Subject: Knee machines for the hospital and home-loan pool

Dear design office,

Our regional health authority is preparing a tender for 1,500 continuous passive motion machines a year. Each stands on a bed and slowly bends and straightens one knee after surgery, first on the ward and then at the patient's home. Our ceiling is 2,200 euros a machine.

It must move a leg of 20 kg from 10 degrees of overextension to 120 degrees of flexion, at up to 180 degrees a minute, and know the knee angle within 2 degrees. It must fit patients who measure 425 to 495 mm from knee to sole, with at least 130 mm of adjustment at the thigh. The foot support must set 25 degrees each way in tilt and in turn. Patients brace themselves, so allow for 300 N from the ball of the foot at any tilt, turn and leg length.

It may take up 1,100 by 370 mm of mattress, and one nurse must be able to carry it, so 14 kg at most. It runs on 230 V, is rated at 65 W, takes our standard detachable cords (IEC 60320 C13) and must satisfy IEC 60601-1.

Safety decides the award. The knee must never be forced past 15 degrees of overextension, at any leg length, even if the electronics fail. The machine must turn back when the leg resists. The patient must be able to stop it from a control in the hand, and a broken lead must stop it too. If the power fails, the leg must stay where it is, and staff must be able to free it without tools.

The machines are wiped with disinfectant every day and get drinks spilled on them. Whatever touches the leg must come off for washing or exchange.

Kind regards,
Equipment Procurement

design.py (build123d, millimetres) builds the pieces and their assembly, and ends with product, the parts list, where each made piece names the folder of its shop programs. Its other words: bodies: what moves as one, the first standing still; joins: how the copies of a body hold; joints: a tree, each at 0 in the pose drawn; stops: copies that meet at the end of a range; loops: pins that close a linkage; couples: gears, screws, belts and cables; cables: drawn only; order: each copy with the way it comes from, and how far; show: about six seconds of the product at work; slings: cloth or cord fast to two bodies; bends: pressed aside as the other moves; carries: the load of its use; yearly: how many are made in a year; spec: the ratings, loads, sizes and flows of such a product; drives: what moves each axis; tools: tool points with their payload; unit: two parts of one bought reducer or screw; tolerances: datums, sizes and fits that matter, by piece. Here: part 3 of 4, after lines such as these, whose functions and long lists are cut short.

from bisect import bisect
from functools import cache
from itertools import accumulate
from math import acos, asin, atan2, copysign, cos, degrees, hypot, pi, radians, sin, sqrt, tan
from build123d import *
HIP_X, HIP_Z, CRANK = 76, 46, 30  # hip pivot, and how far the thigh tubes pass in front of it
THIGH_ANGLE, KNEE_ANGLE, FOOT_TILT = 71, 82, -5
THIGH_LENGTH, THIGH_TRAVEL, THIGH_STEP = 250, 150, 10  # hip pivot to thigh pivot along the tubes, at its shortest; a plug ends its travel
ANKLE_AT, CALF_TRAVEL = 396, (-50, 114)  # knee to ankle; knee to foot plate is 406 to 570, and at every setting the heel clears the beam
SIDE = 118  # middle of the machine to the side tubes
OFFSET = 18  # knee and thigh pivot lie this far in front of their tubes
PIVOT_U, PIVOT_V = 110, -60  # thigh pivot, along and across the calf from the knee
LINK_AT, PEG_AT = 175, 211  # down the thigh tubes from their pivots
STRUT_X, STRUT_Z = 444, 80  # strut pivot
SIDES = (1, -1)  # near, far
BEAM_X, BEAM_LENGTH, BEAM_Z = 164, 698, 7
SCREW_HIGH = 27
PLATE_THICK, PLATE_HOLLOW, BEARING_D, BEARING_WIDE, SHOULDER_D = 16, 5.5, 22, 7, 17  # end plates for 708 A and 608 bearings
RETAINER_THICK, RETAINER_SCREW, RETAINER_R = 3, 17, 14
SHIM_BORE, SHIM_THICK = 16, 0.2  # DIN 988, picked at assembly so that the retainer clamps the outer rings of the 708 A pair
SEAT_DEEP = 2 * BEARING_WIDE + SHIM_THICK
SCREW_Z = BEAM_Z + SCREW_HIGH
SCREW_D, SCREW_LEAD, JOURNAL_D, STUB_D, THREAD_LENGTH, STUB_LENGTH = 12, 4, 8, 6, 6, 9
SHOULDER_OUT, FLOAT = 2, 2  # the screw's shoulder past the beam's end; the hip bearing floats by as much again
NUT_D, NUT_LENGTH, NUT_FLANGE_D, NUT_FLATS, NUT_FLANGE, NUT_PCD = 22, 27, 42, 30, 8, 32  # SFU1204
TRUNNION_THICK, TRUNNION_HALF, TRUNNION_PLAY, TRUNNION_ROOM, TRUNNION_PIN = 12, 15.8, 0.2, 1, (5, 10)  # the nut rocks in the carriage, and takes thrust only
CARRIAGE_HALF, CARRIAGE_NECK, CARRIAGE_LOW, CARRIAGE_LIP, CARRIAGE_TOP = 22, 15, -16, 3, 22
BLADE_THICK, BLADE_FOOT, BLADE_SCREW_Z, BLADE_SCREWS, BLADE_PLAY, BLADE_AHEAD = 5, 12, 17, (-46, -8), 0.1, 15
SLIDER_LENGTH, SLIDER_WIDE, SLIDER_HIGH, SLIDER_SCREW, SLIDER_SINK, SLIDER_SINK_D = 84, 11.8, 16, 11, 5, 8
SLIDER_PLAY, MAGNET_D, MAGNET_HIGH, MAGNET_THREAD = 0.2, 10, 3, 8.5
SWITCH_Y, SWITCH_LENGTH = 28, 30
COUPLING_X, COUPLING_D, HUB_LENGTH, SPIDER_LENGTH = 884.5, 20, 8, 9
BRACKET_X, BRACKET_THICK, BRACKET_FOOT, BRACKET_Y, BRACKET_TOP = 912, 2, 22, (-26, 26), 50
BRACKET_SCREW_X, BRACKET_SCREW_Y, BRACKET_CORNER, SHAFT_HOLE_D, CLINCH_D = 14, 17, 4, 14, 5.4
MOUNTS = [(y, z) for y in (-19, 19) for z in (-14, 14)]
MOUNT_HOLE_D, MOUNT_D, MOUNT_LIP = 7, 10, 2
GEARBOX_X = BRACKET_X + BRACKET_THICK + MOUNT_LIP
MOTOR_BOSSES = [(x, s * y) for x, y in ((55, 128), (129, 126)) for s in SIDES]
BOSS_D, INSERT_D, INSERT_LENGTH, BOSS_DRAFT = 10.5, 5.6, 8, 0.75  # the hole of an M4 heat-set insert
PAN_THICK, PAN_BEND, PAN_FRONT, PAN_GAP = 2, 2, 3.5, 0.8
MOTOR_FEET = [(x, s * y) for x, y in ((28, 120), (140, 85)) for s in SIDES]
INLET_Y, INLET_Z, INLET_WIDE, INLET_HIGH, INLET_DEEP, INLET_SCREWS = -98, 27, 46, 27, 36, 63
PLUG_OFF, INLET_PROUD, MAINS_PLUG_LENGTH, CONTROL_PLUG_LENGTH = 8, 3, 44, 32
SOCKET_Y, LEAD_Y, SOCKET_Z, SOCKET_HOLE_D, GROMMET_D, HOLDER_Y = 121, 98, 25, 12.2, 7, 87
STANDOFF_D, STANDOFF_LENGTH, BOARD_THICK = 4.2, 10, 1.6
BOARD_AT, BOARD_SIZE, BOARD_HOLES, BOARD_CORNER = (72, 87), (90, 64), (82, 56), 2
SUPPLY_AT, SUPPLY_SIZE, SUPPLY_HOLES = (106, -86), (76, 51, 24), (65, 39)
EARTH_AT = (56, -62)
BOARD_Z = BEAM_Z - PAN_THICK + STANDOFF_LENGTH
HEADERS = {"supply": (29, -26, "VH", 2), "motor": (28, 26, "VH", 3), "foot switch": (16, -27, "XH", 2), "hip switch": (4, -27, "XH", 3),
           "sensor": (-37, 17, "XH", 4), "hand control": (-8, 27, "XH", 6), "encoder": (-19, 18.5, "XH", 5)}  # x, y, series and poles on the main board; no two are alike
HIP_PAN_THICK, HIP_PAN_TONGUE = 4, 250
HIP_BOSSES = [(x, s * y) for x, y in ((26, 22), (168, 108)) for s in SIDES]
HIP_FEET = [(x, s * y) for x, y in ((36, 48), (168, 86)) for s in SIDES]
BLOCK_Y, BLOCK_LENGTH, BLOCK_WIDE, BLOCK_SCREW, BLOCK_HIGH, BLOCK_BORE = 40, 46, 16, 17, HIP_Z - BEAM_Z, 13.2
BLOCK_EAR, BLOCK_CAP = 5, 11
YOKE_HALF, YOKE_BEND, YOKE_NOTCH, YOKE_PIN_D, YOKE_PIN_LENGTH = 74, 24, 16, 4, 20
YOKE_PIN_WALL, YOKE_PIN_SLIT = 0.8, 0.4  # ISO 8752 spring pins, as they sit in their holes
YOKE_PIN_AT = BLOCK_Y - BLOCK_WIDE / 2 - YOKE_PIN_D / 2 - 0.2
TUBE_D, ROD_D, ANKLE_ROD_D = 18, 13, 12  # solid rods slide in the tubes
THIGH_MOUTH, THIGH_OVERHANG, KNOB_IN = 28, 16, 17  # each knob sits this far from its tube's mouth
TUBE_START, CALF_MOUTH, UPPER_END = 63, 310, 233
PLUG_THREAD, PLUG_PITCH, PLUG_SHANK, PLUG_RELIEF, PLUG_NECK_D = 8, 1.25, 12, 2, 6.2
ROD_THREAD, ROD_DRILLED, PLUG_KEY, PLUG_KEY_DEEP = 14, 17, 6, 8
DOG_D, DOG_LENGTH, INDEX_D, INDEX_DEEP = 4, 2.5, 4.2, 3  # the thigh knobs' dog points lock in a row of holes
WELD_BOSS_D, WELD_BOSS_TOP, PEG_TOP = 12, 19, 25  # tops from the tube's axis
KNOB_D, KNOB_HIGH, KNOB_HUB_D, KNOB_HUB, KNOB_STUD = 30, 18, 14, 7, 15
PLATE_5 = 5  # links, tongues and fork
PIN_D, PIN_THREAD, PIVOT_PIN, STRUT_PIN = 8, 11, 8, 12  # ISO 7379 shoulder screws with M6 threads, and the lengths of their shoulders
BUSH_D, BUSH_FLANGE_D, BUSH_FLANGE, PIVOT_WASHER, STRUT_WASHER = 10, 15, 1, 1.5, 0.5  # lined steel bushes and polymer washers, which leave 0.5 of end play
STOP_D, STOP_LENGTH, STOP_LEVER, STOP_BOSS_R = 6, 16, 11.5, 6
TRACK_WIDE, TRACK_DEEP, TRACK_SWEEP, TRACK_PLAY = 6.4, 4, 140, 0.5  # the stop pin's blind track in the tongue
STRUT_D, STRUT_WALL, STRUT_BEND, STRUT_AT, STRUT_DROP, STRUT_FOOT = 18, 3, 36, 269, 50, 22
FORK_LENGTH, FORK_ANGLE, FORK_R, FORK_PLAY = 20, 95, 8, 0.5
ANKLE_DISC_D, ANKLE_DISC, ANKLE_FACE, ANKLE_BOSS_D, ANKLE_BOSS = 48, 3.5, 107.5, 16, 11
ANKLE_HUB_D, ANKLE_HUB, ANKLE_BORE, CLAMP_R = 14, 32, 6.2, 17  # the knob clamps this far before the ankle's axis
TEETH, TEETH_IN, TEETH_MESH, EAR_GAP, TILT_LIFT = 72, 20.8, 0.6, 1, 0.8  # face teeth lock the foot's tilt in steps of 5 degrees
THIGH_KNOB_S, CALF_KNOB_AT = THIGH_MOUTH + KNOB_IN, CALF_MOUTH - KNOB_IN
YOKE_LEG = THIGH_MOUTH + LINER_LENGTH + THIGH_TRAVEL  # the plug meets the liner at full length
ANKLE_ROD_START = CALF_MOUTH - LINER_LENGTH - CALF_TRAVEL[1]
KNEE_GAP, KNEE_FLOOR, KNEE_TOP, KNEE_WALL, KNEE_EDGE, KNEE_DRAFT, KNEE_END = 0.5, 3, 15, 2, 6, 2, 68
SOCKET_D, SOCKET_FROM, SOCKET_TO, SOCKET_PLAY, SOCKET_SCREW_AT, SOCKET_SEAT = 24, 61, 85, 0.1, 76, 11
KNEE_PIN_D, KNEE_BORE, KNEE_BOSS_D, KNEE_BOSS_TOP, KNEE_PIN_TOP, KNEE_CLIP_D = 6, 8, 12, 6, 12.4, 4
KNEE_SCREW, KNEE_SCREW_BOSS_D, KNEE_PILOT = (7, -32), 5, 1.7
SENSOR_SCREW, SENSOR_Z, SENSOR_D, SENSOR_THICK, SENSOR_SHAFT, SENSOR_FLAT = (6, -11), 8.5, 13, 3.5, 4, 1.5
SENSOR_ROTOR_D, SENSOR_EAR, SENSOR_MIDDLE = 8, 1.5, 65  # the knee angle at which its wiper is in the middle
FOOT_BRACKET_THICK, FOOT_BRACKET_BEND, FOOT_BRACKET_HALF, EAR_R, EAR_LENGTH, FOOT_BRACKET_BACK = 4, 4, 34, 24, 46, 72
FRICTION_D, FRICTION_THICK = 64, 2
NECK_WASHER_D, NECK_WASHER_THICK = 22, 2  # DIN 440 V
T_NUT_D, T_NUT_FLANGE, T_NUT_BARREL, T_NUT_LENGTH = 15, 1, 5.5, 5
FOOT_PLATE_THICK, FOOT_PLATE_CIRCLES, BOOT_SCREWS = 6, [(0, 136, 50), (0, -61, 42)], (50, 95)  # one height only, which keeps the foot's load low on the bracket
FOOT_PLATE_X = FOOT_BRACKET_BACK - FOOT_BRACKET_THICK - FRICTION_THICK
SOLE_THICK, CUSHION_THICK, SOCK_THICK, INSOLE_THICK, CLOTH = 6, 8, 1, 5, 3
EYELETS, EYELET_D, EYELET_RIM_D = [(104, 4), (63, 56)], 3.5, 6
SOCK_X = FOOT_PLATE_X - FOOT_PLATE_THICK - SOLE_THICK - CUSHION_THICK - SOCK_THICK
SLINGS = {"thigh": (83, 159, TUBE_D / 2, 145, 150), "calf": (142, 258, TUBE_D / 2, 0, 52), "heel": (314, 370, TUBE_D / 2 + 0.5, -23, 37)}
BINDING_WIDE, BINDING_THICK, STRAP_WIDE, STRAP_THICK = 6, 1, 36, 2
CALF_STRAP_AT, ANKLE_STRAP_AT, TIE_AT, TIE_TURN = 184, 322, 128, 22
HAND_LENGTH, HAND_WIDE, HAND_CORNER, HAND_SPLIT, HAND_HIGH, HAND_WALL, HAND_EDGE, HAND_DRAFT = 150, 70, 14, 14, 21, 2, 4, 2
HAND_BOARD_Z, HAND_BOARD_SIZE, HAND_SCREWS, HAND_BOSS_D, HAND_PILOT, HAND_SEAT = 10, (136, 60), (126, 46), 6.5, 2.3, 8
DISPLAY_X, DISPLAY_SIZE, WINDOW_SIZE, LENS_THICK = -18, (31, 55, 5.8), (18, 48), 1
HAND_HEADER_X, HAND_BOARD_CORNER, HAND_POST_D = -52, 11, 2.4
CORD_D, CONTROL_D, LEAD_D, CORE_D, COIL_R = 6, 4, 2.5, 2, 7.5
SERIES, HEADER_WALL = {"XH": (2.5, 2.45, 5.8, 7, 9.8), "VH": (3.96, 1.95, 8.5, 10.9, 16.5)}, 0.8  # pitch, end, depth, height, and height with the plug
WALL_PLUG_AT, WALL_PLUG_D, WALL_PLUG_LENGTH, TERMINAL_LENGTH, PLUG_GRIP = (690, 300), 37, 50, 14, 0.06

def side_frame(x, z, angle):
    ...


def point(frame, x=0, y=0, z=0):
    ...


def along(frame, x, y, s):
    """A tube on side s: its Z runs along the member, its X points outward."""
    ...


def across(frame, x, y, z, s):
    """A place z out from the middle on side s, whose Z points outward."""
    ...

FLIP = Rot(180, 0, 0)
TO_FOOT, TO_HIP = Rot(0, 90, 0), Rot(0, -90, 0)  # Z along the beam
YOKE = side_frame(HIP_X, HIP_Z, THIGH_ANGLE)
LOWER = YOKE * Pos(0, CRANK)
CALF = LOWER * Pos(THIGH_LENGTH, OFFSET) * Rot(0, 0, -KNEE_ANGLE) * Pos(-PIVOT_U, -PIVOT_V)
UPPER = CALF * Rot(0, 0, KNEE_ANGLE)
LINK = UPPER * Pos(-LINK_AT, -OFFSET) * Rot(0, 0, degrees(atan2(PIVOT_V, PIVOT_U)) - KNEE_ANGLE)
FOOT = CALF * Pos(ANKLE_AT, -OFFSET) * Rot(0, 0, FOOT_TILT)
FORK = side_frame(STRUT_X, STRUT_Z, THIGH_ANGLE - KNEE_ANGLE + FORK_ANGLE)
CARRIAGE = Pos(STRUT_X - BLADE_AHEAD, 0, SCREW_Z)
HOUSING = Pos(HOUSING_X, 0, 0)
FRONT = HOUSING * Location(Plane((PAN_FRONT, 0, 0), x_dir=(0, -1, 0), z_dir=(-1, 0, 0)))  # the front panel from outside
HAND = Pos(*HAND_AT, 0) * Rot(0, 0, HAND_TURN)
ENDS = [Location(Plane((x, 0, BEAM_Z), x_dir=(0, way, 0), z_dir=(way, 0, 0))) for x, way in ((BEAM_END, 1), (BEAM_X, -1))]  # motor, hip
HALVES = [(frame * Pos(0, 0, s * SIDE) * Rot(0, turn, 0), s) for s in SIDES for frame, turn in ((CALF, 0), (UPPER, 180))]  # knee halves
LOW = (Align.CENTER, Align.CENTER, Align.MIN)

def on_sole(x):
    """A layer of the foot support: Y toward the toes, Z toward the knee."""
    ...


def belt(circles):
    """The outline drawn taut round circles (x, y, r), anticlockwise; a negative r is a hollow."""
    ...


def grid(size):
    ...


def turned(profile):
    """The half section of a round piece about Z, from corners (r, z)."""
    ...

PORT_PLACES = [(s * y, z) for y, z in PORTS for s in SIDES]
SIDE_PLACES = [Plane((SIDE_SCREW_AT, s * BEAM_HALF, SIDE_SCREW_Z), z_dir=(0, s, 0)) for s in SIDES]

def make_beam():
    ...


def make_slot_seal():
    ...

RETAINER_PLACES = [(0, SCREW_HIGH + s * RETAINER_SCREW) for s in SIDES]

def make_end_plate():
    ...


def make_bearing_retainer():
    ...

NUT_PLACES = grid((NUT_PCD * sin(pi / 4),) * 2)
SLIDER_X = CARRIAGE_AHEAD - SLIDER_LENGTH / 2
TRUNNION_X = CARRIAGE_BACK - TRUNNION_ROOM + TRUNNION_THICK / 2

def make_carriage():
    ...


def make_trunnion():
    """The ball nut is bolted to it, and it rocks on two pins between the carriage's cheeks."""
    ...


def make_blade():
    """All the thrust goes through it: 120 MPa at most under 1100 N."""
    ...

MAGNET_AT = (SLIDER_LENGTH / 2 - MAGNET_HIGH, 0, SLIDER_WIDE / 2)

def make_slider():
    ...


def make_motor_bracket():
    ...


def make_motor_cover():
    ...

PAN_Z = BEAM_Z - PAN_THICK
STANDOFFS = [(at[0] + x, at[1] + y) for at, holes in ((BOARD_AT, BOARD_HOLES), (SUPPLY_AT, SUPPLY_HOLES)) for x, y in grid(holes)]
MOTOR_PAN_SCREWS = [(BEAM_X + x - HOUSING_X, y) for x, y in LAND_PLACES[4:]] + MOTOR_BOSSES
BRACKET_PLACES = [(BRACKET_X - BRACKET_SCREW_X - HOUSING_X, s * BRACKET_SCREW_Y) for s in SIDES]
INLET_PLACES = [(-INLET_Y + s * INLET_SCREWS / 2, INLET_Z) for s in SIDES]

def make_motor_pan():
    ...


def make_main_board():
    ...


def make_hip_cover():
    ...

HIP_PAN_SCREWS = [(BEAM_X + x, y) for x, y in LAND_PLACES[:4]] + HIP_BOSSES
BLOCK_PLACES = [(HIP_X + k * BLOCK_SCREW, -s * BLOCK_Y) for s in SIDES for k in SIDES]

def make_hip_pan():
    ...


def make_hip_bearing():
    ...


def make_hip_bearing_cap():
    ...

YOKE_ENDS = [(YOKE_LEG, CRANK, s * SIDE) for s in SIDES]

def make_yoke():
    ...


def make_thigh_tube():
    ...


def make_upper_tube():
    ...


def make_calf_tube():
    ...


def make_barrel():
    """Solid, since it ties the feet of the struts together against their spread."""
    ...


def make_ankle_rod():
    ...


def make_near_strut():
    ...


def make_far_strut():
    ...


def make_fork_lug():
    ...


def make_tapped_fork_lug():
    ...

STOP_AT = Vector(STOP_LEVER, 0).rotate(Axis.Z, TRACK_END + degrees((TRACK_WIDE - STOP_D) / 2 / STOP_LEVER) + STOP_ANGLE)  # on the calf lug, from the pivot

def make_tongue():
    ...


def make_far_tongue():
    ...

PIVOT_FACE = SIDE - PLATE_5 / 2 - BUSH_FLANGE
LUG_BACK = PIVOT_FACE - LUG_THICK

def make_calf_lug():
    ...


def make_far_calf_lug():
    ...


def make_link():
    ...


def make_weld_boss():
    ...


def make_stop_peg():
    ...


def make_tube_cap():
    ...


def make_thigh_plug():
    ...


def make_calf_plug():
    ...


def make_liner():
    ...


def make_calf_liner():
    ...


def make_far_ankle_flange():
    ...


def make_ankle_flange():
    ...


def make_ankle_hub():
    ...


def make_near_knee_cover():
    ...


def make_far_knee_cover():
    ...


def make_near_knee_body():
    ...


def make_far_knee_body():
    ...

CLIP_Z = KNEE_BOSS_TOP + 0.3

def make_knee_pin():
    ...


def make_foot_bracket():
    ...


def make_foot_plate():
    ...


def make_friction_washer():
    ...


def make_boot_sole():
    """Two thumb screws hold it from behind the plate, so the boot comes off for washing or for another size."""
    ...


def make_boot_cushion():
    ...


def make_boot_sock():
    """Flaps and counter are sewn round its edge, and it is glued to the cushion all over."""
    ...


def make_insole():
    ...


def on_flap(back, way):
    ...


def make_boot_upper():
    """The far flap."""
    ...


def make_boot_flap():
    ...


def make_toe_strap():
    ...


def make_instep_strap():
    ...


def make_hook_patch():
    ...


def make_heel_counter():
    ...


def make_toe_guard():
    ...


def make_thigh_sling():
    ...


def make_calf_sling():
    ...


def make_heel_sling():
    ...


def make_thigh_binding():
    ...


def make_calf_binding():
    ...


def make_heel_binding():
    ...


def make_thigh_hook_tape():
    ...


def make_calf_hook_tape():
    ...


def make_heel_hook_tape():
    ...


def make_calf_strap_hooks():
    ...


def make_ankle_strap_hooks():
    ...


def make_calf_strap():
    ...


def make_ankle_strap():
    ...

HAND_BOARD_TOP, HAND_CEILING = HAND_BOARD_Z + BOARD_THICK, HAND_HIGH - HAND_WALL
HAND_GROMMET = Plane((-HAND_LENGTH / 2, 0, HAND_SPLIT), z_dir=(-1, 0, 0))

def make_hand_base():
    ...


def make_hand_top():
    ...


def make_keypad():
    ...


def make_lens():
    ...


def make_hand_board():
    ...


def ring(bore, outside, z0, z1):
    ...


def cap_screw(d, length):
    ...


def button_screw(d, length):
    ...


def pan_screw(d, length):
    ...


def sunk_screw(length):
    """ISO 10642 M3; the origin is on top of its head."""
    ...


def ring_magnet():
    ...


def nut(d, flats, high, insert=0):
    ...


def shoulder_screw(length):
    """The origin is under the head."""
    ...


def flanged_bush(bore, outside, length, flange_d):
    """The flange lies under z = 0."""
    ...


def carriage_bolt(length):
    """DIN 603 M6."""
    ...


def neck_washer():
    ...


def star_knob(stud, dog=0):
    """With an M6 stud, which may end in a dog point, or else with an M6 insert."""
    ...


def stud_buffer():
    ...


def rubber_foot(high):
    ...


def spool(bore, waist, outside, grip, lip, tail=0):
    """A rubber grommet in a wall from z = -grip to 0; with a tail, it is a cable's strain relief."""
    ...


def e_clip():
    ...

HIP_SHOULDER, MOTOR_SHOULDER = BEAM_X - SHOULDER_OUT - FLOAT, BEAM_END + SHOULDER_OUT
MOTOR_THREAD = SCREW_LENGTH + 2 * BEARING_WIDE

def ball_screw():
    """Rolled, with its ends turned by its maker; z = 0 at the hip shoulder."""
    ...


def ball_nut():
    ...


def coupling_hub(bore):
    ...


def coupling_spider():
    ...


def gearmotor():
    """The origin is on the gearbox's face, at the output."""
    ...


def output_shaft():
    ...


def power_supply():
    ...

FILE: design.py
def mains_inlet():
    """IEC 60320 C14 with switch and fuse drawer; the origin is on the panel's outside."""
    with BuildPart() as inlet:
        with BuildSketch(Plane.XY.offset(INLET_PROUD)):
            RectangleRounded(INLET_WIDE, INLET_HIGH, 2)
        extrude(amount=-INLET_DEEP)
        extrude(Plane.XY.offset(-PAN_THICK) * belt([(INLET_SCREWS / 2, 0, 4), (18, 0, 12), (-18, 0, 12), (-INLET_SCREWS / 2, 0, 4), (-18, 0, 12), (18, 0, 12)]), -4)
        with Locations((PLUG_OFF, 0, INLET_PROUD)):
            Box(24, 17, 32, mode=Mode.SUBTRACT)
        with Locations((-16, 0, INLET_PROUD)):
            Box(9, 19, 4, rotation=(8, 0, 0))
        with Locations((-8, 0, INLET_PROUD)):
            Box(4, 22, 1)
        with Locations([(s * INLET_SCREWS / 2, 0) for s in SIDES]):
            Hole(1.5)
    return inlet.part


def mains_plug():
    """IEC 60320 C13; the origin is at the inlet's face."""
    with BuildPart() as plug:
        with BuildSketch():
            RectangleRounded(24 + PLUG_GRIP, 17 + PLUG_GRIP, 2)
        extrude(amount=-16)
        with BuildSketch():
            RectangleRounded(26, 19, 4)
        with BuildSketch(Plane.XY.offset(26)):
            RectangleRounded(17, 15, 6)
        loft()
        with Locations((0, 0, 26)):
            Cone(6, 4, MAINS_PLUG_LENGTH - 26, align=LOW)
    return plug.part


def wall_plug():
    """CEE 7/7; the origin is where the cord enters."""
    with BuildPart() as plug:
        revolve(turned([(0, 0), (4.5, 0), (6, 16), (WALL_PLUG_D / 2, 28, 6), (WALL_PLUG_D / 2, WALL_PLUG_LENGTH, 1), (0, WALL_PLUG_LENGTH)]))
        with Locations([(0, s * 9.5, WALL_PLUG_LENGTH) for s in SIDES]):
            Cylinder(2.4, 19, align=LOW)
    return plug.part


def ring_terminal():
    with BuildPart() as terminal:
        extrude(belt([(0, 0, 4.5), (0, 2 - TERMINAL_LENGTH, 1.5)]), 0.8)
        with Locations(Plane((0, -TERMINAL_LENGTH, 1.8), z_dir=(0, 1, 0))):
            Cylinder(1.8, 6, align=LOW)
        Hole(4.3 / 2)
    return terminal.part


def connector(series, poles, grip=PLUG_GRIP):
    pitch, end, deep, _, high = SERIES[series]
    with BuildPart() as plug:
        with Locations((0, 0, HEADER_WALL)):
            Box((poles - 1) * pitch + 2 * (end - HEADER_WALL) + grip, deep - 2 * HEADER_WALL, high - HEADER_WALL, align=LOW)
            with Locations((0, deep / 4)):
                Box(1.5, deep / 2, high - HEADER_WALL, align=LOW)  # key
    return plug.part


def header(series, poles):
    pitch, end, deep, high, _ = SERIES[series]
    with BuildPart() as socket:
        Box((poles - 1) * pitch + 2 * end, deep, high, align=LOW)
        add(connector(series, poles, 0), mode=Mode.SUBTRACT)
    return socket.part


def dowel(d, length):
    return round_part([(0, 0), (d / 2, 0, 0.4), (d / 2, length, 0.4), (0, length)])


def spring_pin():
    with BuildPart() as pin:
        add(dowel(YOKE_PIN_D, YOKE_PIN_LENGTH))
        Hole(YOKE_PIN_D / 2 - YOKE_PIN_WALL)
        Box(YOKE_PIN_D, YOKE_PIN_SLIT, YOKE_PIN_LENGTH, align=(Align.MIN, Align.CENTER, Align.MIN), mode=Mode.SUBTRACT)
    return pin.part


def t_nut():
    return round_part([(2, -T_NUT_LENGTH), (T_NUT_BARREL / 2, -T_NUT_LENGTH), (T_NUT_BARREL / 2, 0), (T_NUT_D / 2, 0), (T_NUT_D / 2, T_NUT_FLANGE), (2, T_NUT_FLANGE)])


def eyelet():
    bore = EYELET_D / 2 - 0.4
    return round_part([(bore, -CLOTH), (EYELET_D / 2, -CLOTH), (EYELET_D / 2, 0), (EYELET_RIM_D / 2, 0), (EYELET_RIM_D / 2, 0.8, 0.6), (bore, 0.8, 0.6)])


def thumb_screw(length):
    """DIN 464 M4."""
    return round_part([(0, -length), (1.5, -length), (2, 0.5 - length), (2, 0), (4, 0), (4, 6), (8, 6, 0.4), (8, 9.5, 0.4), (0, 9.5)])


def round_part(profile):
    with BuildPart() as part:
        revolve(turned(profile))
    return part.part


def display():
    with BuildPart() as part:
        Box(*DISPLAY_SIZE, align=LOW)
    return part.part


def knee_sensor():
    with BuildPart() as sensor:
        extrude(belt([(0, 0, SENSOR_D / 2), (SENSOR_SCREW[0], -SENSOR_SCREW[1], 3)]), SENSOR_EAR)
        Cylinder(SENSOR_D / 2, SENSOR_THICK, align=LOW)
        with Locations((SENSOR_D / 2 + 1, 3, 0)):
            Box(7, 6, SENSOR_THICK - 1, align=LOW)
        Hole(SENSOR_ROTOR_D / 2 + 0.05)
        with Locations((SENSOR_SCREW[0], -SENSOR_SCREW[1])):
            Hole(1.2)
    return sensor.part


def knee_sensor_rotor():
    with BuildPart() as rotor:
        add(ring(SENSOR_SHAFT, SENSOR_ROTOR_D, 0, SENSOR_THICK))
        with Locations((SENSOR_FLAT + 0.5, 0)):
            Box(1, SENSOR_SHAFT, SENSOR_THICK, align=LOW)
    return rotor.part


def cable_holder():
    with BuildPart() as holder:
        Box(7, 12, 8, align=LOW)
        Cylinder(3 / 2, 5.5, align=LOW, mode=Mode.SUBTRACT)
        with Locations(Plane((0, 0, 6.8), z_dir=(1, 0, 0))):
            Box(1.2, 4, 8, mode=Mode.SUBTRACT)
    return holder.part


def cable_tie():
    with BuildPart() as tie:
        add(ring(TUBE_D, TUBE_D + 2.4, -2, 2))
        with Locations((-TUBE_D / 2 - 3, 0)):
            Box(6, 7, 4)
            Cylinder(1.6, 4, mode=Mode.SUBTRACT)
    return tie.part


# ================================================================ where the copies lie; Z is the way that each comes from
def plate_at(frame, x, y, middle, s):
    return frame * Pos(x, y, s * middle - PLATE_5 / 2)


def on_halves(x, y, z, halves=HALVES):
    return [across(half, x, y, z, s) for half, s in halves]


def on_front(y, z, out=0):
    return FRONT * Pos(-y, z, out)


def across_sling(frame, x, y):
    """A band's XY lies across the member."""
    return frame * Pos(x, y) * Rot(0, 90, 0)


SCREW_ENDS = [end * Pos(0, SCREW_HIGH) for end in ENDS]
BEARINGS = [SCREW_ENDS[0] * Pos(0, 0, SHOULDER_OUT), SCREW_ENDS[0] * Pos(0, 0, SHOULDER_OUT + BEARING_WIDE), SCREW_ENDS[1] * Pos(0, 0, SHOULDER_OUT + FLOAT)]
SHIM = SCREW_ENDS[0] * Pos(0, 0, PLATE_THICK - SEAT_DEEP)
LOCK_NUTS = [at * Pos(0, 0, BEARING_WIDE) for at in BEARINGS[1:]]
PORT_SCREWS = [end * Pos(*at, PLATE_THICK) for end in ENDS for at in PORT_PLACES]
RETAINER_SCREWS = [ENDS[0] * Pos(*at, PLATE_THICK + RETAINER_THICK) for at in RETAINER_PLACES]
SWITCHES = [end * Pos(SWITCH_Y, 0) for end in SCREW_ENDS]
SWITCH_NUTS = [end * Pos(SWITCH_Y, 0, PLATE_THICK) for end in SCREW_ENDS]
SIDE_SCREWS = [Pos(BEAM_X, 0, BEAM_Z) * at.location for at in SIDE_PLACES]
SLIDE = side_frame(STRUT_X - BLADE_AHEAD, SCREW_Z, 0)
SLIDERS = [across(SLIDE, SLIDER_X, 0, CARRIAGE_HALF, s) * Rot(0, 0, 90 + 90 * s) for s in SIDES]
SLIDER_SCREWS = [at * Pos(s * SLIDER_SCREW, 0, SLIDER_WIDE - SLIDER_SINK) for at in SLIDERS for s in SIDES]
MAGNETS = [at * Pos(*MAGNET_AT) * TO_FOOT for at in SLIDERS]
MAGNET_SCREWS = [at * Pos(0, 0, MAGNET_HIGH) for at in MAGNETS]
BLADE_BOLTS = [SLIDE * Pos(x, BLADE_SCREW_Z, CARRIAGE_NECK) for x in BLADE_SCREWS]
NUT = CARRIAGE * Pos(TRUNNION_X - TRUNNION_THICK / 2, 0, 0) * TO_FOOT
NUT_SCREWS = [NUT * Pos(*at, -NUT_FLANGE) * FLIP for at in NUT_PLACES]
TRUNNION_PINS = [across(SLIDE, TRUNNION_X, 0, CARRIAGE_HALF - TRUNNION_PIN[1], s) for s in SIDES]
HUBS = [Pos(COUPLING_X, 0, SCREW_Z) * TO_FOOT, Pos(COUPLING_X + 2 * HUB_LENGTH + SPIDER_LENGTH, 0, SCREW_Z) * TO_FOOT * FLIP]
SET_SCREWS = [at * Pos(-flat - 6, 0, HUB_LENGTH / 2) * TO_HIP for at, flat in zip(HUBS, (2.5, 3.5))]
MOTOR_MOUNTS = [Pos(BRACKET_X, y, SCREW_Z + z) * TO_HIP for y, z in MOUNTS]
MOTOR_WASHERS = [at * Pos(0, 0, MOUNT_LIP) for at in MOTOR_MOUNTS]
MOTOR_SCREWS = [at * Pos(0, 0, 0.5) for at in MOTOR_WASHERS]
BRACKET_SCREWS = [HOUSING * Pos(*at, BEAM_Z + BRACKET_THICK) for at in BRACKET_PLACES]
CLINCH_NUTS = [HOUSING * Pos(*at, PAN_Z) * FLIP for at in BRACKET_PLACES]
PAN_SCREWS = [HOUSING * Pos(*at, PAN_Z) * FLIP for at in MOTOR_PAN_SCREWS] + [Pos(*at, BEAM_Z - HIP_PAN_THICK) * FLIP for at in HIP_PAN_SCREWS]

INSERTS = [HOUSING * Pos(*at, BEAM_Z) * FLIP for at in MOTOR_BOSSES] + [Pos(*at, BEAM_Z) * FLIP for at in HIP_BOSSES]
SPACERS = [HOUSING * Pos(*at, PAN_Z) for at in STANDOFFS]
BOARD_SCREWS = [at * Pos(0, 0, STANDOFF_LENGTH + BOARD_THICK) for at in SPACERS]
INLET_BOLTS = [FRONT * Pos(*at) for at in INLET_PLACES]
MAIN_BOARD, SUPPLY, EARTH = (HOUSING * Pos(*at, z) for at, z in ((BOARD_AT, BOARD_Z), (SUPPLY_AT, BOARD_Z), (EARTH_AT, PAN_Z)))
CAP_WASHERS = [Pos(*at, HIP_Z + BLOCK_EAR) for at in BLOCK_PLACES]
CAP_SCREWS = [at * Pos(0, 0, 0.8) for at in CAP_WASHERS]
YOKE_PINS = [YOKE * Pos(0, -YOKE_PIN_LENGTH / 2, s * YOKE_PIN_AT) * Rot(-90, 0, 0) for s in SIDES]
LINK_PIVOTS = [(frame, x, y, s) for s in SIDES for frame, x, y in ((UPPER, -LINK_AT, -OFFSET), (LOWER, THIGH_LENGTH - LINK_AT, 0))]
KNOB_SEATS = [(frame, x, y, s) for frame, x, y in ((LOWER, THIGH_KNOB_S, 0), (CALF, CALF_KNOB_AT, -OFFSET)) for s in SIDES]
WELD_BOSSES = [across(frame, x, y, SIDE, s) for frame, x, y, s in LINK_PIVOTS + KNOB_SEATS]
INDEX_KNOBS, LENGTH_KNOBS = ([at * Pos(0, 0, rod / 2 + KNOB_STUD) for at in bosses] for rod, bosses in ((ROD_D, WELD_BOSSES[4:6]), (ANKLE_ROD_D, WELD_BOSSES[6:])))
PEGS = [UPPER * Pos(-PEG_AT, -OFFSET, s * SIDE) * Rot(90, 0, 0) for s in SIDES]
BUFFERS = [end * Pos(-SWITCH_Y, 0) * FLIP for end in SCREW_ENDS] + [at * Pos(0, 0, PEG_TOP) for at in PEGS]
PIVOTS = [at * Pos(0, 0, WELD_BOSS_TOP) for at in WELD_BOSSES[:4]] + [across(CALF, PIVOT_U, PIVOT_V, PIVOT_FACE, s) for s in SIDES]  # the faces that the shoulders bear on
TONGUES = [LOWER * Pos(THIGH_LENGTH, OFFSET, s * (SIDE + PLATE_5 / 2)) * Rot(0, 90 + 90 * s, 0) for s in SIDES]  # their tracks look inward
LUGS = [CALF * Pos(PIVOT_U, PIVOT_V, s * LUG_BACK) * Rot(0, 90 - 90 * s, 0) for s in SIDES]
STOP_PINS = [across(CALF, PIVOT_U + STOP_AT.X, PIVOT_V + STOP_AT.Y, SIDE - PLATE_5 / 2 + TRACK_DEEP - TRACK_PLAY, s) * FLIP for s in SIDES]
BUSHES = [at * Pos(0, 0, BUSH_FLANGE) for at in PIVOTS] + [FORK * Pos(0, 0, BLADE_THICK / 2) * FLIP]
PIVOT_WASHERS = [at * Pos(0, 0, PIVOT_PIN - PIVOT_WASHER) for at in PIVOTS]
PIVOT_SCREWS = [at * Pos(0, 0, PIVOT_PIN) for at in PIVOTS]
FORK_SEAT = FORK * Pos(0, 0, -BLADE_THICK / 2 - STRUT_WASHER - FORK_PLAY / 2)
FORK_BACK = FORK_SEAT * Pos(0, 0, -PLATE_5) * FLIP
CAPS = [along(LOWER, THIGH_LENGTH + THIGH_OVERHANG, 0, s) for s in SIDES] + [along(UPPER, -UPPER_END, -OFFSET, s) * FLIP for s in SIDES]
LINERS, CALF_LINERS = [along(LOWER, THIGH_MOUTH, 0, s) for s in SIDES], [along(CALF, CALF_MOUTH, -OFFSET, s) * FLIP for s in SIDES]
THIGH_PLUGS, CALF_PLUGS = [along(LOWER, YOKE_LEG, 0, s) for s in SIDES], [along(CALF, ANKLE_ROD_START, -OFFSET, s) * FLIP for s in SIDES]
KNEES = on_halves(0, 0, 0)
KNEE_PINS = [at * Rot(0, 0, s * (KNEE_ANGLE - SENSOR_MIDDLE)) for at, s in zip(KNEES[::2], SIDES)]  # clocked by their flats as they are pressed in
KNEE_SCREWS = on_halves(*KNEE_SCREW, KNEE_TOP - 1)
SOCKET_SCREWS = on_halves(SOCKET_SCREW_AT, -OFFSET, SOCKET_SEAT)
SENSOR = KNEES[2] * Pos(0, 0, SENSOR_Z)
TIE = along(CALF, TIE_AT, -OFFSET, -1) * Rot(0, 0, -TIE_TURN)
FLANGES = [across(CALF, ANKLE_AT, -OFFSET, ANKLE_FACE, s) for s in SIDES]
ANKLE_HUBS = [at * Pos(-CLAMP_R, 0, ANKLE_DISC) for at in FLANGES]
ANKLE_BUSHES = [at * Pos(0, 0, -EAR_GAP - FOOT_BRACKET_THICK) for at in FLANGES]
ANKLE_SCREWS = [at * Pos(0, 0, -PIVOT_PIN) * FLIP for at in FLANGES]
ANKLE_BOLT = ANKLE_BUSHES[0] * Pos(-CLAMP_R, 0) * FLIP
KNOB_WASHERS = [ANKLE_HUBS[0] * Pos(0, 0, ANKLE_HUB), on_sole(FOOT_BRACKET_BACK) * FLIP]
FOOT_KNOBS = [at * Pos(0, 0, 1.6) for at in KNOB_WASHERS]
SOLE, BOOT = on_sole(FOOT_PLATE_X - FOOT_PLATE_THICK), on_sole(SOCK_X)
BOOT_NUTS = [SOLE * Pos(0, y, SOLE_THICK) for y in BOOT_SCREWS]
BOOT_EYELETS = [BOOT * on_flap(*at) for at in EYELETS]
BOOT_WASHERS = [on_sole(FOOT_PLATE_X) * Pos(0, y) * FLIP for y in BOOT_SCREWS]
BOOT_BOLTS = [at * Pos(0, 0, 0.8) for at in BOOT_WASHERS]
HEEL_HANGS = -OFFSET + ANKLE_ROD_D / 2 - SLINGS["heel"][2]
SLING_FRAMES = {"thigh": (LOWER, 0), "calf": (CALF, -OFFSET), "heel": (CALF, HEEL_HANGS)}
SLING_ENDS = {name: [across_sling(frame, x, y) * Rot(0, turn, 0) for x, turn in zip(SLINGS[name], (0, 180))] for name, (frame, y) in SLING_FRAMES.items()}
CALF_STRAP = across_sling(CALF, CALF_STRAP_AT + STRAP_WIDE, -OFFSET) * Rot(0, 180, 0)
ANKLE_STRAP = across_sling(CALF, ANKLE_STRAP_AT, HEEL_HANGS)
SLING_EDGES = {name: [across_sling(frame, x, y) for x in (SLINGS[name][0], SLINGS[name][1] - BINDING_WIDE)] for name, (frame, y) in SLING_FRAMES.items()}
HAND_BOLTS = [HAND * Pos(*at, HAND_SEAT) * FLIP for at in grid(HAND_SCREWS)]
GROMMETS = [on_front(LEAD_Y, SOCKET_Z), HAND * HAND_GROMMET.location]
SOCKETS = {name: MAIN_BOARD * Pos(x, y, BOARD_THICK) for name, (x, y, _, _) in HEADERS.items()}
SOCKETS["hand board"] = HAND * Pos(HAND_HEADER_X, 0, HAND_BOARD_TOP + SERIES["XH"][2] / 2) * TO_HIP * Rot(0, 0, 90)  # side entry
HOLDER = on_front(HOLDER_Y, SOCKET_Z)
WALL_PLUG = Pos(*WALL_PLUG_AT, WALL_PLUG_D / 2) * TO_HIP

if __name__ == "__main__":
    def many(piece, places):
        return [at * piece for at in places]

    assembly = Compound(children=[
        Pos(BEAM_X, 0, BEAM_Z) * make_beam(),  # Beam-1
        *many(make_slot_seal(), [Pos(BEAM_X + BEAM_LENGTH / 2, 0, BEAM_Z) * Rot(0, 0, turn) for turn in (180, 0)]),  # Slot seal
        *many(make_end_plate(), ENDS),  # End plate
        *many(cap_screw(5, 30), PORT_SCREWS),  # Port screw
        *many(pan_screw(3, 4), SIDE_SCREWS),  # Side screw
        SHIM * ring(SHIM_BORE, BEARING_D, 0, SHIM_THICK),  # Bearing shim-1
        *many(ring(13, BEARING_D, 0, BEARING_WIDE), BEARINGS[:2]),  # Thrust bearing outer ring
        *many(ring(JOURNAL_D, 12.5, 0, BEARING_WIDE), BEARINGS[:2]),  # Thrust bearing inner ring
        BEARINGS[2] * ring(13, BEARING_D, 0, BEARING_WIDE),  # Bearing outer ring-1
        BEARINGS[2] * ring(JOURNAL_D, 12.5, 0, BEARING_WIDE),  # Bearing inner ring-1
        SCREW_ENDS[0] * Pos(0, 0, PLATE_THICK) * make_bearing_retainer(),  # Bearing retainer-1
        *many(button_screw(4, 10), RETAINER_SCREWS),  # Retainer screw
        *many(nut(8, 13, 4), LOCK_NUTS),  # Lock nut
        *many(round_part([(0, 0), (4, 0, 0.5), (4, SWITCH_LENGTH), (0, SWITCH_LENGTH)]), SWITCHES),  # End switch
        *many(nut(8, 13, 4), SWITCH_NUTS),  # Switch nut
        *many(stud_buffer(), BUFFERS),  # Buffer
        Pos(HIP_SHOULDER, 0, SCREW_Z) * TO_FOOT * ball_screw(),  # Ball screw-1
        NUT * ball_nut(),  # Ball nut-1
        NUT * Pos(0, 0, TRUNNION_THICK / 2) * make_trunnion(),  # Trunnion-1
        *many(dowel(*TRUNNION_PIN), TRUNNION_PINS),  # Trunnion pin
        *many(cap_screw(4, 16), NUT_SCREWS),  # Nut screw
        CARRIAGE * make_carriage(),  # Carriage-1
        SLIDE * Pos(0, 0, -BLADE_THICK / 2) * make_blade(),  # Blade-1
        *many(button_screw(4, 25), BLADE_BOLTS),  # Blade screw
        *many(make_slider(), SLIDERS),  # Slider
        *many(cap_screw(4, 16), SLIDER_SCREWS),  # Slider screw
        *many(ring_magnet(), MAGNETS),  # Magnet
        *many(sunk_screw(10), MAGNET_SCREWS),  # Magnet screw
        HUBS[0] * coupling_hub(STUB_D),  # Screw hub-1
        HUBS[0] * Pos(0, 0, HUB_LENGTH) * coupling_spider(),  # Coupling spider-1
        HUBS[1] * coupling_hub(8),  # Motor hub-1
        *many(round_part([(0, -6), (1.15, -6), (1.5, -5.65), (1.5, 0), (0.8, 0), (0.8, -1.5), (0, -1.5)]), SET_SCREWS),  # Set screw
        Pos(GEARBOX_X, 0, SCREW_Z) * gearmotor(),  # Gearmotor-1
        Pos(GEARBOX_X, 0, SCREW_Z) * TO_FOOT * output_shaft(),  # Gearmotor shaft-1
        Pos(BRACKET_X, 0, BEAM_Z) * make_motor_bracket(),  # Motor bracket-1
        *many(spool(3.2, MOUNT_HOLE_D, MOUNT_D, BRACKET_THICK, MOUNT_LIP), MOTOR_MOUNTS),  # Motor bushing
        *many(ring(3.2, 7, 0, 0.5), MOTOR_WASHERS),  # Motor washer
        *many(pan_screw(3, 12), MOTOR_SCREWS),  # Motor screw
        *many(cap_screw(4, 6), BRACKET_SCREWS),  # Bracket screw
        *many(round_part([(2, -0.9), (CLINCH_D / 2, -0.9), (CLINCH_D / 2, 0), (3.95, 0), (3.95, 2), (2, 2)]), CLINCH_NUTS),  # Clinch nut
        HOUSING * make_motor_pan(),  # Motor pan-1
        HOUSING * make_motor_cover(),  # Motor cover-1
        *many(rubber_foot(PAN_Z), [HOUSING * Pos(*at, PAN_Z) for at in MOTOR_FEET]),  # Motor foot
        *many(button_screw(4, 10), PAN_SCREWS),  # Pan screw
        *many(ring(4, INSERT_D, -INSERT_LENGTH, 0), INSERTS),  # Insert
        *many(ring(3, STANDOFF_D, 0, STANDOFF_LENGTH), SPACERS),  # Standoff
        MAIN_BOARD * make_main_board(),  # Main board-1
        SUPPLY * power_supply(),  # Power supply-1
        *many(pan_screw(3, 6), BOARD_SCREWS),  # Board screw
        EARTH * round_part([(0, 0), (2, 0), (2, 11.5), (1.5, 12), (0, 12)]),  # Earth stud-1
        EARTH * Pos(0, 0, PAN_THICK) * ring_terminal(),  # Earth terminal-1
        EARTH * Pos(0, 0, PAN_THICK + 0.8) * nut(4, 7, 3.2, 1.8),  # Earth nut-1
        on_front(INLET_Y, INLET_Z) * mains_inlet(),  # Mains inlet-1
        *many(pan_screw(3, 6), INLET_BOLTS),  # Inlet screw
        on_front(INLET_Y - PLUG_OFF, INLET_Z, INLET_PROUD) * mains_plug(),  # Mains plug-1
        on_front(SOCKET_Y, SOCKET_Z) * round_part([(0, -14), (6, -14), (6, 0), (7.5, 0), (7.5, 2, 0.8), (4, 2), (4, -8), (0, -8)]),  # Control socket-1
        on_front(SOCKET_Y, SOCKET_Z, -PAN_THICK) * FLIP * nut(12, 18, 6),  # Socket nut-1
        on_front(SOCKET_Y, SOCKET_Z, 2) * round_part([(0, -10), (4 + PLUG_GRIP / 2, -10), (4 + PLUG_GRIP / 2, 0), (6, 0), (6, 18, 3), (3.5, 22), (3, CONTROL_PLUG_LENGTH), (0, CONTROL_PLUG_LENGTH)]),  # Control plug-1
        GROMMETS[0] * spool(LEAD_D, GROMMET_D, 9, PAN_THICK, 1.5, 6),  # Lead grommet-1
        GROMMETS[1] * spool(CONTROL_D, GROMMET_D, 9, HAND_WALL, 1.5, 6),  # Hand grommet-1
        WALL_PLUG * wall_plug(),  # Wall plug-1
        HOLDER * pan_screw(3, 6),  # Panel screw-1
        HOLDER * Pos(0, 0, -PAN_THICK) * FLIP * cable_holder(),  # Cable holder-1
        SOCKETS["supply"] * header("VH", 2),  # Power header 2P-1
        SOCKETS["motor"] * header("VH", 3),  # Power header 3P-1
        SOCKETS["foot switch"] * header("XH", 2),  # Header 2P-1
        SOCKETS["hip switch"] * header("XH", 3),  # Header 3P-1
        SOCKETS["sensor"] * header("XH", 4),  # Header 4P-1
        SOCKETS["encoder"] * header("XH", 5),  # Header 5P-1
        *many(header("XH", 6), [SOCKETS["hand control"], SOCKETS["hand board"]]),  # Header 6P
        SOCKETS["supply"] * connector("VH", 2),  # Power connector 2P-1
        SOCKETS["motor"] * connector("VH", 3),  # Power connector 3P-1
        SOCKETS["foot switch"] * connector("XH", 2),  # Connector 2P-1
        SOCKETS["hip switch"] * connector("XH", 3),  # Connector 3P-1
        SOCKETS["sensor"] * connector("XH", 4),  # Connector 4P-1
        SOCKETS["encoder"] * connector("XH", 5),  # Connector 5P-1
        *many(connector("XH", 6), [SOCKETS["hand control"], SOCKETS["hand board"]]),  # Connector 6P
        Pos(0, 0, BEAM_Z - HIP_PAN_THICK) * make_hip_pan(),  # Hip pan-1
        Pos(0, 0, 0) * make_hip_cover(),  # Hip cover-1
        *many(rubber_foot(BEAM_Z - HIP_PAN_THICK), [Pos(*at, BEAM_Z - HIP_PAN_THICK) for at in HIP_FEET]),  # Hip foot
        *many(make_hip_bearing(), [Pos(HIP_X, -s * BLOCK_Y, HIP_Z) * FLIP for s in SIDES]),  # Hip bearing
        *many(make_hip_bearing_cap(), [Pos(HIP_X, -s * BLOCK_Y, HIP_Z) for s in SIDES]),  # Hip bearing cap
        *many(ring(4.3, 9, 0, 0.8), CAP_WASHERS),  # Cap washer
        *many(cap_screw(4, 50), CAP_SCREWS),  # Cap screw
        YOKE * make_yoke(),  # Yoke-1
        *many(spring_pin(), YOKE_PINS),  # Yoke pin
        *many(make_thigh_plug(), THIGH_PLUGS),  # Thigh plug
        *many(make_thigh_tube(), [along(LOWER, THIGH_MOUTH, 0, s) for s in SIDES]),  # Thigh tube
        TONGUES[0] * make_tongue(),  # Tongue-1
        TONGUES[1] * make_far_tongue(),  # Far tongue-1
        *many(make_tube_cap(), CAPS),  # Tube cap
        *many(make_weld_boss(), WELD_BOSSES),  # Weld boss
        *many(make_liner(), LINERS),  # Liner
        *many(star_knob(KNOB_STUD, DOG_LENGTH), INDEX_KNOBS),  # Index knob
        *many(star_knob(KNOB_STUD), LENGTH_KNOBS),  # Length knob
        *many(make_upper_tube(), [along(UPPER, -TUBE_START, -OFFSET, s) * Rot(0, 180, 0) for s in SIDES]),  # Upper tube
        *many(make_stop_peg(), PEGS),  # Stop peg
        *many(make_link(), [plate_at(LINK, 0, 0, SIDE + WELD_BOSS_TOP + BUSH_FLANGE + PLATE_5 / 2, s) for s in SIDES]),  # Link
        *many(flanged_bush(PIN_D + 0.04, BUSH_D, PLATE_5, BUSH_FLANGE_D), BUSHES),  # Pivot bush
        *many(ring(PIN_D + 0.2, BUSH_FLANGE_D, 0, PIVOT_WASHER), PIVOT_WASHERS),  # Pivot washer
        *many(shoulder_screw(PIVOT_PIN), PIVOT_SCREWS),  # Pivot screw
        *many(make_calf_tube(), [along(CALF, TUBE_START, -OFFSET, s) for s in SIDES]),  # Calf tube
        *many(make_calf_liner(), CALF_LINERS),  # Calf liner
        LUGS[0] * make_calf_lug(),  # Calf lug-1
        LUGS[1] * make_far_calf_lug(),  # Far calf lug-1
        *many(dowel(STOP_D, STOP_LENGTH), STOP_PINS),  # Stop pin
        CALF * Pos(STRUT_AT, -OFFSET, SIDE) * make_near_strut(),  # Near strut-1
        CALF * Pos(STRUT_AT, -OFFSET, -SIDE) * make_far_strut(),  # Far strut-1
        FORK * Pos(FORK_LENGTH, 0) * make_barrel(),  # Barrel-1
        FORK_SEAT * Pos(0, 0, STRUT_PIN - PLATE_5) * make_fork_lug(),  # Fork lug-1
        FORK_SEAT * Pos(0, 0, -PLATE_5) * make_tapped_fork_lug(),  # Tapped fork lug-1
        FORK_SEAT * Pos(0, 0, STRUT_PIN) * shoulder_screw(STRUT_PIN),  # Strut screw-1
        FORK_BACK * nut(6, 10, 3),  # Strut nut-1
        FORK_SEAT * ring(PIN_D + 0.2, BUSH_FLANGE_D, 0, STRUT_WASHER),  # Thrust washer-1
        *many(ring(6.4, 12, 0, 1.6), KNOB_WASHERS),  # Washer
        *many(make_near_knee_body(), KNEES[:2]),  # Near knee body
        *many(make_far_knee_body(), KNEES[2:]),  # Far knee body
        *many(make_near_knee_cover(), KNEES[:2]),  # Near knee cover
        *many(make_far_knee_cover(), KNEES[2:]),  # Far knee cover
        *many(pan_screw(2.2, 9.5), KNEE_SCREWS),  # Knee screw
        *many(button_screw(3, 20), SOCKET_SCREWS),  # Socket screw
        *many(make_knee_pin(), KNEE_PINS),  # Knee pin
        *many(flanged_bush(KNEE_PIN_D + 0.02, KNEE_BORE, 5, 12), [at * Pos(0, 0, KNEE_GAP) for at in KNEES[::2]]),  # Knee bush
        *many(e_clip(), [at * Pos(0, 0, CLIP_Z) for at in KNEES[::2]]),  # Knee clip
        SENSOR * knee_sensor(),  # Knee sensor-1
        KNEE_PINS[1] * Pos(0, 0, SENSOR_Z) * knee_sensor_rotor(),  # Knee sensor rotor-1
        across(HALVES[2][0], *SENSOR_SCREW, SENSOR_Z + SENSOR_EAR, -1) * pan_screw(2.2, 6.5),  # Sensor screw-1
        TIE * cable_tie(),  # Cable tie-1
        *many(make_ankle_rod(), [along(CALF, ANKLE_ROD_START, -OFFSET, s) for s in SIDES]),  # Ankle rod
        *many(make_calf_plug(), CALF_PLUGS),  # Calf plug
        FLANGES[0] * make_ankle_flange(),  # Ankle flange-1
        FLANGES[1] * make_far_ankle_flange(),  # Far ankle flange-1
        FOOT * make_foot_bracket(),  # Foot bracket-1
        *many(make_ankle_hub(), ANKLE_HUBS),  # Ankle hub
        *many(flanged_bush(PIN_D + 0.04, BUSH_D, FOOT_BRACKET_THICK, BUSH_FLANGE_D), ANKLE_BUSHES),  # Ankle bush
        *many(shoulder_screw(PIVOT_PIN), ANKLE_SCREWS),  # Ankle screw
        ANKLE_BOLT * carriage_bolt(50),  # Ankle bolt-1
        *many(star_knob(0), FOOT_KNOBS),  # Foot knob
        on_sole(FOOT_PLATE_X + FRICTION_THICK) * make_friction_washer(),  # Friction washer-1
        on_sole(FOOT_PLATE_X) * make_foot_plate(),  # Foot plate-1
        SOLE * neck_washer(),  # Neck washer-1
        SOLE * Pos(0, 0, NECK_WASHER_THICK) * carriage_bolt(25),  # Foot bolt-1
        SOLE * make_boot_sole(),  # Boot sole-1
        *many(thumb_screw(16), BOOT_BOLTS),  # Boot screw
        *many(ring(4.3, 9, 0, 0.8), BOOT_WASHERS),  # Boot washer
        *many(t_nut(), BOOT_NUTS),  # Boot nut
        SOLE * Pos(0, 0, SOLE_THICK) * make_boot_cushion(),  # Boot cushion-1
        BOOT * Pos(0, 0, -SOCK_THICK) * make_boot_sock(),  # Boot sock-1
        BOOT * make_insole(),  # Insole-1
        BOOT * Pos(0, 0, INSOLE_THICK) * make_toe_guard(),  # Toe guard-1
        BOOT * make_boot_upper(),  # Boot upper-1
        BOOT * make_boot_flap(),  # Boot flap-1
        *many(eyelet(), BOOT_EYELETS),  # Boot eyelet
        BOOT * make_heel_counter(),  # Heel counter-1
        BOOT * make_toe_strap(),  # Toe strap-1
        BOOT * make_instep_strap(),  # Instep strap-1
        BOOT * make_hook_patch(),  # Hook patch-1
        SLING_EDGES["thigh"][0] * make_thigh_sling(),  # Thigh sling-1
        SLING_EDGES["calf"][0] * make_calf_sling(),  # Calf sling-1
        SLING_EDGES["heel"][0] * make_heel_sling(),  # Heel sling-1
        *many(make_thigh_binding(), SLING_EDGES["thigh"]),  # Thigh binding
        *many(make_calf_binding(), SLING_EDGES["calf"]),  # Calf binding
        *many(make_heel_binding(), SLING_EDGES["heel"]),  # Heel binding
        *many(make_thigh_hook_tape(), SLING_ENDS["thigh"]),  # Thigh hook tape
        *many(make_calf_hook_tape(), SLING_ENDS["calf"]),  # Calf hook tape
        *many(make_heel_hook_tape(), SLING_ENDS["heel"]),  # Heel hook tape
        CALF_STRAP * make_calf_strap(),  # Calf strap-1
        CALF_STRAP * make_calf_strap_hooks(),  # Calf strap hooks-1
        ANKLE_STRAP * make_ankle_strap(),  # Ankle strap-1
        ANKLE_STRAP * make_ankle_strap_hooks(),  # Ankle strap hooks-1
        HAND * make_hand_base(),  # Hand base-1
        HAND * make_hand_top(),  # Hand top-1
        HAND * Pos(0, 0, HAND_BOARD_Z) * make_hand_board(),  # Hand board-1
        HAND * Pos(DISPLAY_X, 0, HAND_BOARD_TOP) * display(),  # Display-1
        HAND * Pos(DISPLAY_X, 0, HAND_CEILING - LENS_THICK) * make_lens(),  # Lens-1
        HAND * make_keypad(),  # Keypad-1
        *many(pan_screw(2.9, 9.5), HAND_BOLTS),  # Hand screw
    ])


# ================================================================ the product
def made(name, material, finish, **more):
    return {name: {"folder": name.lower().replace(" ", "_"), "material": material, "finish": finish, **more}}


def bought(name, what, finish=None, **more):
    return {name: {"bought": what, **({"finish": finish} if finish else {}), **more}}


def thread(d, pitch, start, end, male=True):
    """Ends are heights on the piece's Z, or points."""
    start, end = ([0, 0, p] if isinstance(p, (int, float)) else list(p) for p in (start, end))
    return {"male": male, "d": d, "pitch": pitch, "from": start, "to": end}


def copies(name, *numbers):
    return [f"{name}-{n}" for n in numbers or (1,)]


def xyz(vector):
    return [round(v, 3) for v in vector]


def way(frame, x=0, y=0, z=0):
    return xyz(point(frame, x, y, z) - point(frame))

def put(names, frame=Pos(), direction=(0, 0, 1), travel=30):
    return {"put": [names] if isinstance(names, str) else names, "from": way(frame, *direction), "travel": travel}


def axial(name, places, travel, numbers=None, sense=1):
    """Each copy goes in along its own Z."""
    return [put(f"{name}-{n}", places[n - 1], (0, 0, sense), travel) for n in numbers or range(1, len(places) + 1)]


def group(name, first, *steps):
    return {"group": name, "steps": [{"put": [first]}, *steps]}


def wrapped(*names):
    # Slings and straps come sewn, and are wrapped round the tubes or the leg and closed on their hook tape
    return [{"put": [name], "in_place": "wound"} for name in names]


STAINLESS, POLISHED, WHITE, BLUE, NAVY, BLACK = "stainless steel 304", "chrome", "#ece7dc plastic", "#4f6c80 fabric", "#16203f fabric", "#141414 plastic"
ACETAL, RUBBER, DUPLEX = "acetal (POM)", "black rubber", "stainless steel 2205"
GEARMOTOR = "DC motor with worm gearbox, 24 V 53 W 2.2 A, 25:1, 0.71 N m at 260 rpm, 320 rpm free, self-locking, with two-channel Hall encoder 5 V"
THRUST_BEARING = "angular contact ball bearing 708 A, 8 x 22 x 7, 30 degrees, of a pair matched face to face"
BALL_SCREW, COUPLING = "ball screw SFU1204 with nut, ends turned, journals 8 k5", "jaw coupling D20 L25, bores 6 and 8"
SENSOR_UNIT = "hollow-shaft potentiometer 10k, 333 degrees, 4 mm D bore, 0.3% linear"
SIDE_NAMES = {1: "near", 2: "far"}
PLUGS = {f"{'Power header' if series == 'VH' else 'Header'} {poles}P": (series, poles) for _, _, series, poles in HEADERS.values()}
PLUG_FOR = {name: name.replace("Header", "Connector").replace("header", "connector") for name in PLUGS}
RATINGS = {"XH": "3 A, for 0.25 mm2", "VH": "10 A, for 0.75 mm2, latching"}
UP, DOWN, FOOTWARD, HIPWARD, NEAR = (0, 0, 1), (0, 0, -1), (1, 0, 0), (-1, 0, 0), (0, -1, 0)

pieces = {
    **made("Beam", "aluminium 6063-T6", "#cfcbc2 paint"),
    **made("Slot seal", "silicone", "#d6d2c6 rubber"),
    **made("End plate", "aluminium 6061-T6", "aluminium"),
    **made("Bearing retainer", STAINLESS, "stainless steel"),
    **made("Carriage", "aluminium 6063-T6", "aluminium"),
    **made("Trunnion", "aluminium 6061-T6", "aluminium"),
    **made("Blade", STAINLESS, "stainless steel"),
    **made("Slider", ACETAL, "white plastic"),
    **made("Motor bracket", "steel DC01", "zinc steel"),
    **made("Motor pan", "steel DC01", "#ddd8cc paint"),
    **made("Motor cover", "ABS V0", WHITE),
    **made("Main board", "FR4", "green plastic"),
    **made("Hip pan", "structural steel S355", "#ddd8cc paint"),
    **made("Hip cover", "ABS", WHITE),
    **{k: v for name in ("Hip bearing", "Hip bearing cap") for k, v in made(name, ACETAL, "white plastic").items()},
    **{k: v for name in ("Liner", "Calf liner") for k, v in made(name, ACETAL, BLACK).items()},
    **{k: v for name in ("Thigh plug", "Calf plug") for k, v in made(name, "brass C360", "brass", threads=[thread(PLUG_THREAD, PLUG_PITCH, -PLUG_RELIEF, -PLUG_SHANK)]).items()},
    **made("Yoke", STAINLESS, POLISHED, threads=[thread(PLUG_THREAD, PLUG_PITCH, (x, y, z), (x - ROD_THREAD, y, z), False) for x, y, z in YOKE_ENDS]),
    **{k: v for name in ("Thigh tube", "Calf tube") for k, v in made(name, DUPLEX, POLISHED).items()},
    **made("Ankle rod", DUPLEX, POLISHED, threads=[thread(PLUG_THREAD, PLUG_PITCH, 0, ROD_THREAD, False)]),
    **{k: v for name in ("Upper tube", "Near strut", "Far strut", "Barrel", "Tongue", "Far tongue", "Calf lug", "Far calf lug", "Fork lug",
                         "Tapped fork lug", "Tube cap", "Weld boss", "Stop peg", "Ankle flange", "Far ankle flange", "Ankle hub") for k, v in made(name, STAINLESS, POLISHED).items()},
    **made("Link", STAINLESS, "stainless steel"),
    **made("Knee pin", "stainless steel 303", "stainless steel"),
    **{k: v for name in ("Near knee body", "Far knee body") for k, v in made(name, "PA6-GF30", WHITE).items()},
    **{k: v for name in ("Near knee cover", "Far knee cover", "Hand base", "Hand top") for k, v in made(name, "ABS", WHITE).items()},
    **made("Foot bracket", "aluminium 5052-H32", "aluminium"),
    **made("Foot plate", "PC", "clear"),
    **made("Friction washer", "rubber NBR", RUBBER),
    **made("Boot sole", "rubber", RUBBER),
    **made("Boot cushion", "foam", BLUE),
    **made("Insole", "foam", "#c9a35c fabric"),
    **made("Toe guard", "foam", "#c9a35c fabric"),
    **{k: v for name in ("Boot sock", "Boot upper", "Boot flap", "Heel counter", "Toe strap", "Instep strap", "Thigh sling", "Calf sling", "Heel sling") for k, v in made(name, "fabric", BLUE).items()},
    **{k: v for name in ("Thigh binding", "Calf binding", "Heel binding", "Hook patch", "Thigh hook tape", "Calf hook tape", "Heel hook tape",
                         "Calf strap hooks", "Ankle strap hooks") for k, v in made(name, "fabric", "#141414 fabric").items()},
    **made("Calf strap", "fabric", NAVY),
    **made("Ankle strap", "fabric", NAVY),
    **made("Hand board", "FR4", "green plastic"),
    **made("Keypad", "silicone", "#3f6f9a rubber"),
    **made("Lens", "acrylic", "clear"),
    **{name: {"bought": size} for name, size in {
        "Port screw": "ISO4762 M5x30", "Retainer screw": "ISO7380 M4x10", "Lock nut": "ISO4035 M8x1", "Switch nut": "ISO4035 M8x1", "Nut screw": "ISO4762 M4x16",
        "Bearing outer ring": "BEARING 608", "Bearing inner ring": "BEARING 608", "Blade screw": "ISO7380 M4x25", "Slider screw": "ISO4762 M4x16", "Magnet screw": "ISO10642 M3x10",
        "Set screw": "ISO4026 M3x6", "Motor washer": "ISO7089 M3", "Motor screw": "ISO7045 M3x12", "Bracket screw": "ISO4762 M4x6", "Clinch nut": "CLINCH M4", "Motor foot": "FOOT 20x5",
        "Hip foot": "FOOT 20x3", "Pan screw": "ISO7380 M4x10", "Trunnion pin": "ISO2338 5x10", "Standoff": "STANDOFF M3x10", "Board screw": "ISO7045 M3x6",
        "Earth stud": "STUD M4x12", "Earth nut": "ISO10511 M4", "Socket nut": "ISO4035 M12x1.5", "Cap screw": "ISO4762 M4x50", "Cap washer": "ISO7089 M4",
        "Strut nut": "ISO4035 M6", "Washer": "ISO7089 M6", "Knee screw": "TAPPING 2.2x9.5", "Socket screw": "ISO7380 M3x20", "Knee clip": "DIN6799 4",
        "Sensor screw": "TAPPING 2.2x6.5", "Boot washer": "ISO7089 M4", "Hand screw": "TAPPING 2.9x9.5"}.items()},
    **{k: v for name, length in (("Inlet screw", 6), ("Panel screw", 6), ("Side screw", 4)) for k, v in bought(name, f"ISO7045 M3x{length}", "blackened steel").items()},
    **bought("Cable holder", "cable tie holder with M3 thread", "white plastic", material="PA6", threads=[thread(3, 0.5, 0, 5.5, False)]),
    **bought("Insert", "heat-set insert M4 x 8, 6.3 over its knurl, for a hole of 5.6", "brass", material="brass", threads=[thread(4, 0.7, 0, -INSERT_LENGTH, False)]),
    **{k: v for part in ("outer", "inner") for k, v in bought(f"Thrust bearing {part} ring", THRUST_BEARING, "steel", material="bearing steel 100Cr6", grams=9 if part == "outer" else 3).items()},
    **bought("Bearing shim", f"shim ring DIN 988 {SHIM_BORE} x {BEARING_D} x {SHIM_THICK}, thickness picked at assembly", "steel", material="steel", grams=0.3),
    **bought("Ball screw", BALL_SCREW, "steel", material="steel", grams=560,
             threads=[thread(8, 1, -BEARING_WIDE, -BEARING_WIDE - THREAD_LENGTH), thread(8, 1, MOTOR_THREAD, MOTOR_THREAD + THREAD_LENGTH)]),
    **bought("Ball nut", BALL_SCREW, "steel", material="steel", grams=115),
    **bought("Gearmotor", GEARMOTOR, "zinc steel", material="steel", grams=470, threads=[thread(3, 0.5, (0, y, z), (8, y, z), False) for y, z in MOUNTS]),
    **bought("Gearmotor shaft", GEARMOTOR, "steel", material="steel", grams=14),
    **{k: v for name in ("Screw hub", "Motor hub") for k, v in bought(name, COUPLING, "aluminium", material="aluminium", grams=7, threads=[
        thread(3, 0.5, (-COUPLING_D / 2, 0, HUB_LENGTH / 2), (-4, 0, HUB_LENGTH / 2), False)]).items()},
    **bought("Coupling spider", COUPLING, "#b5261e rubber", material="TPU", grams=2),
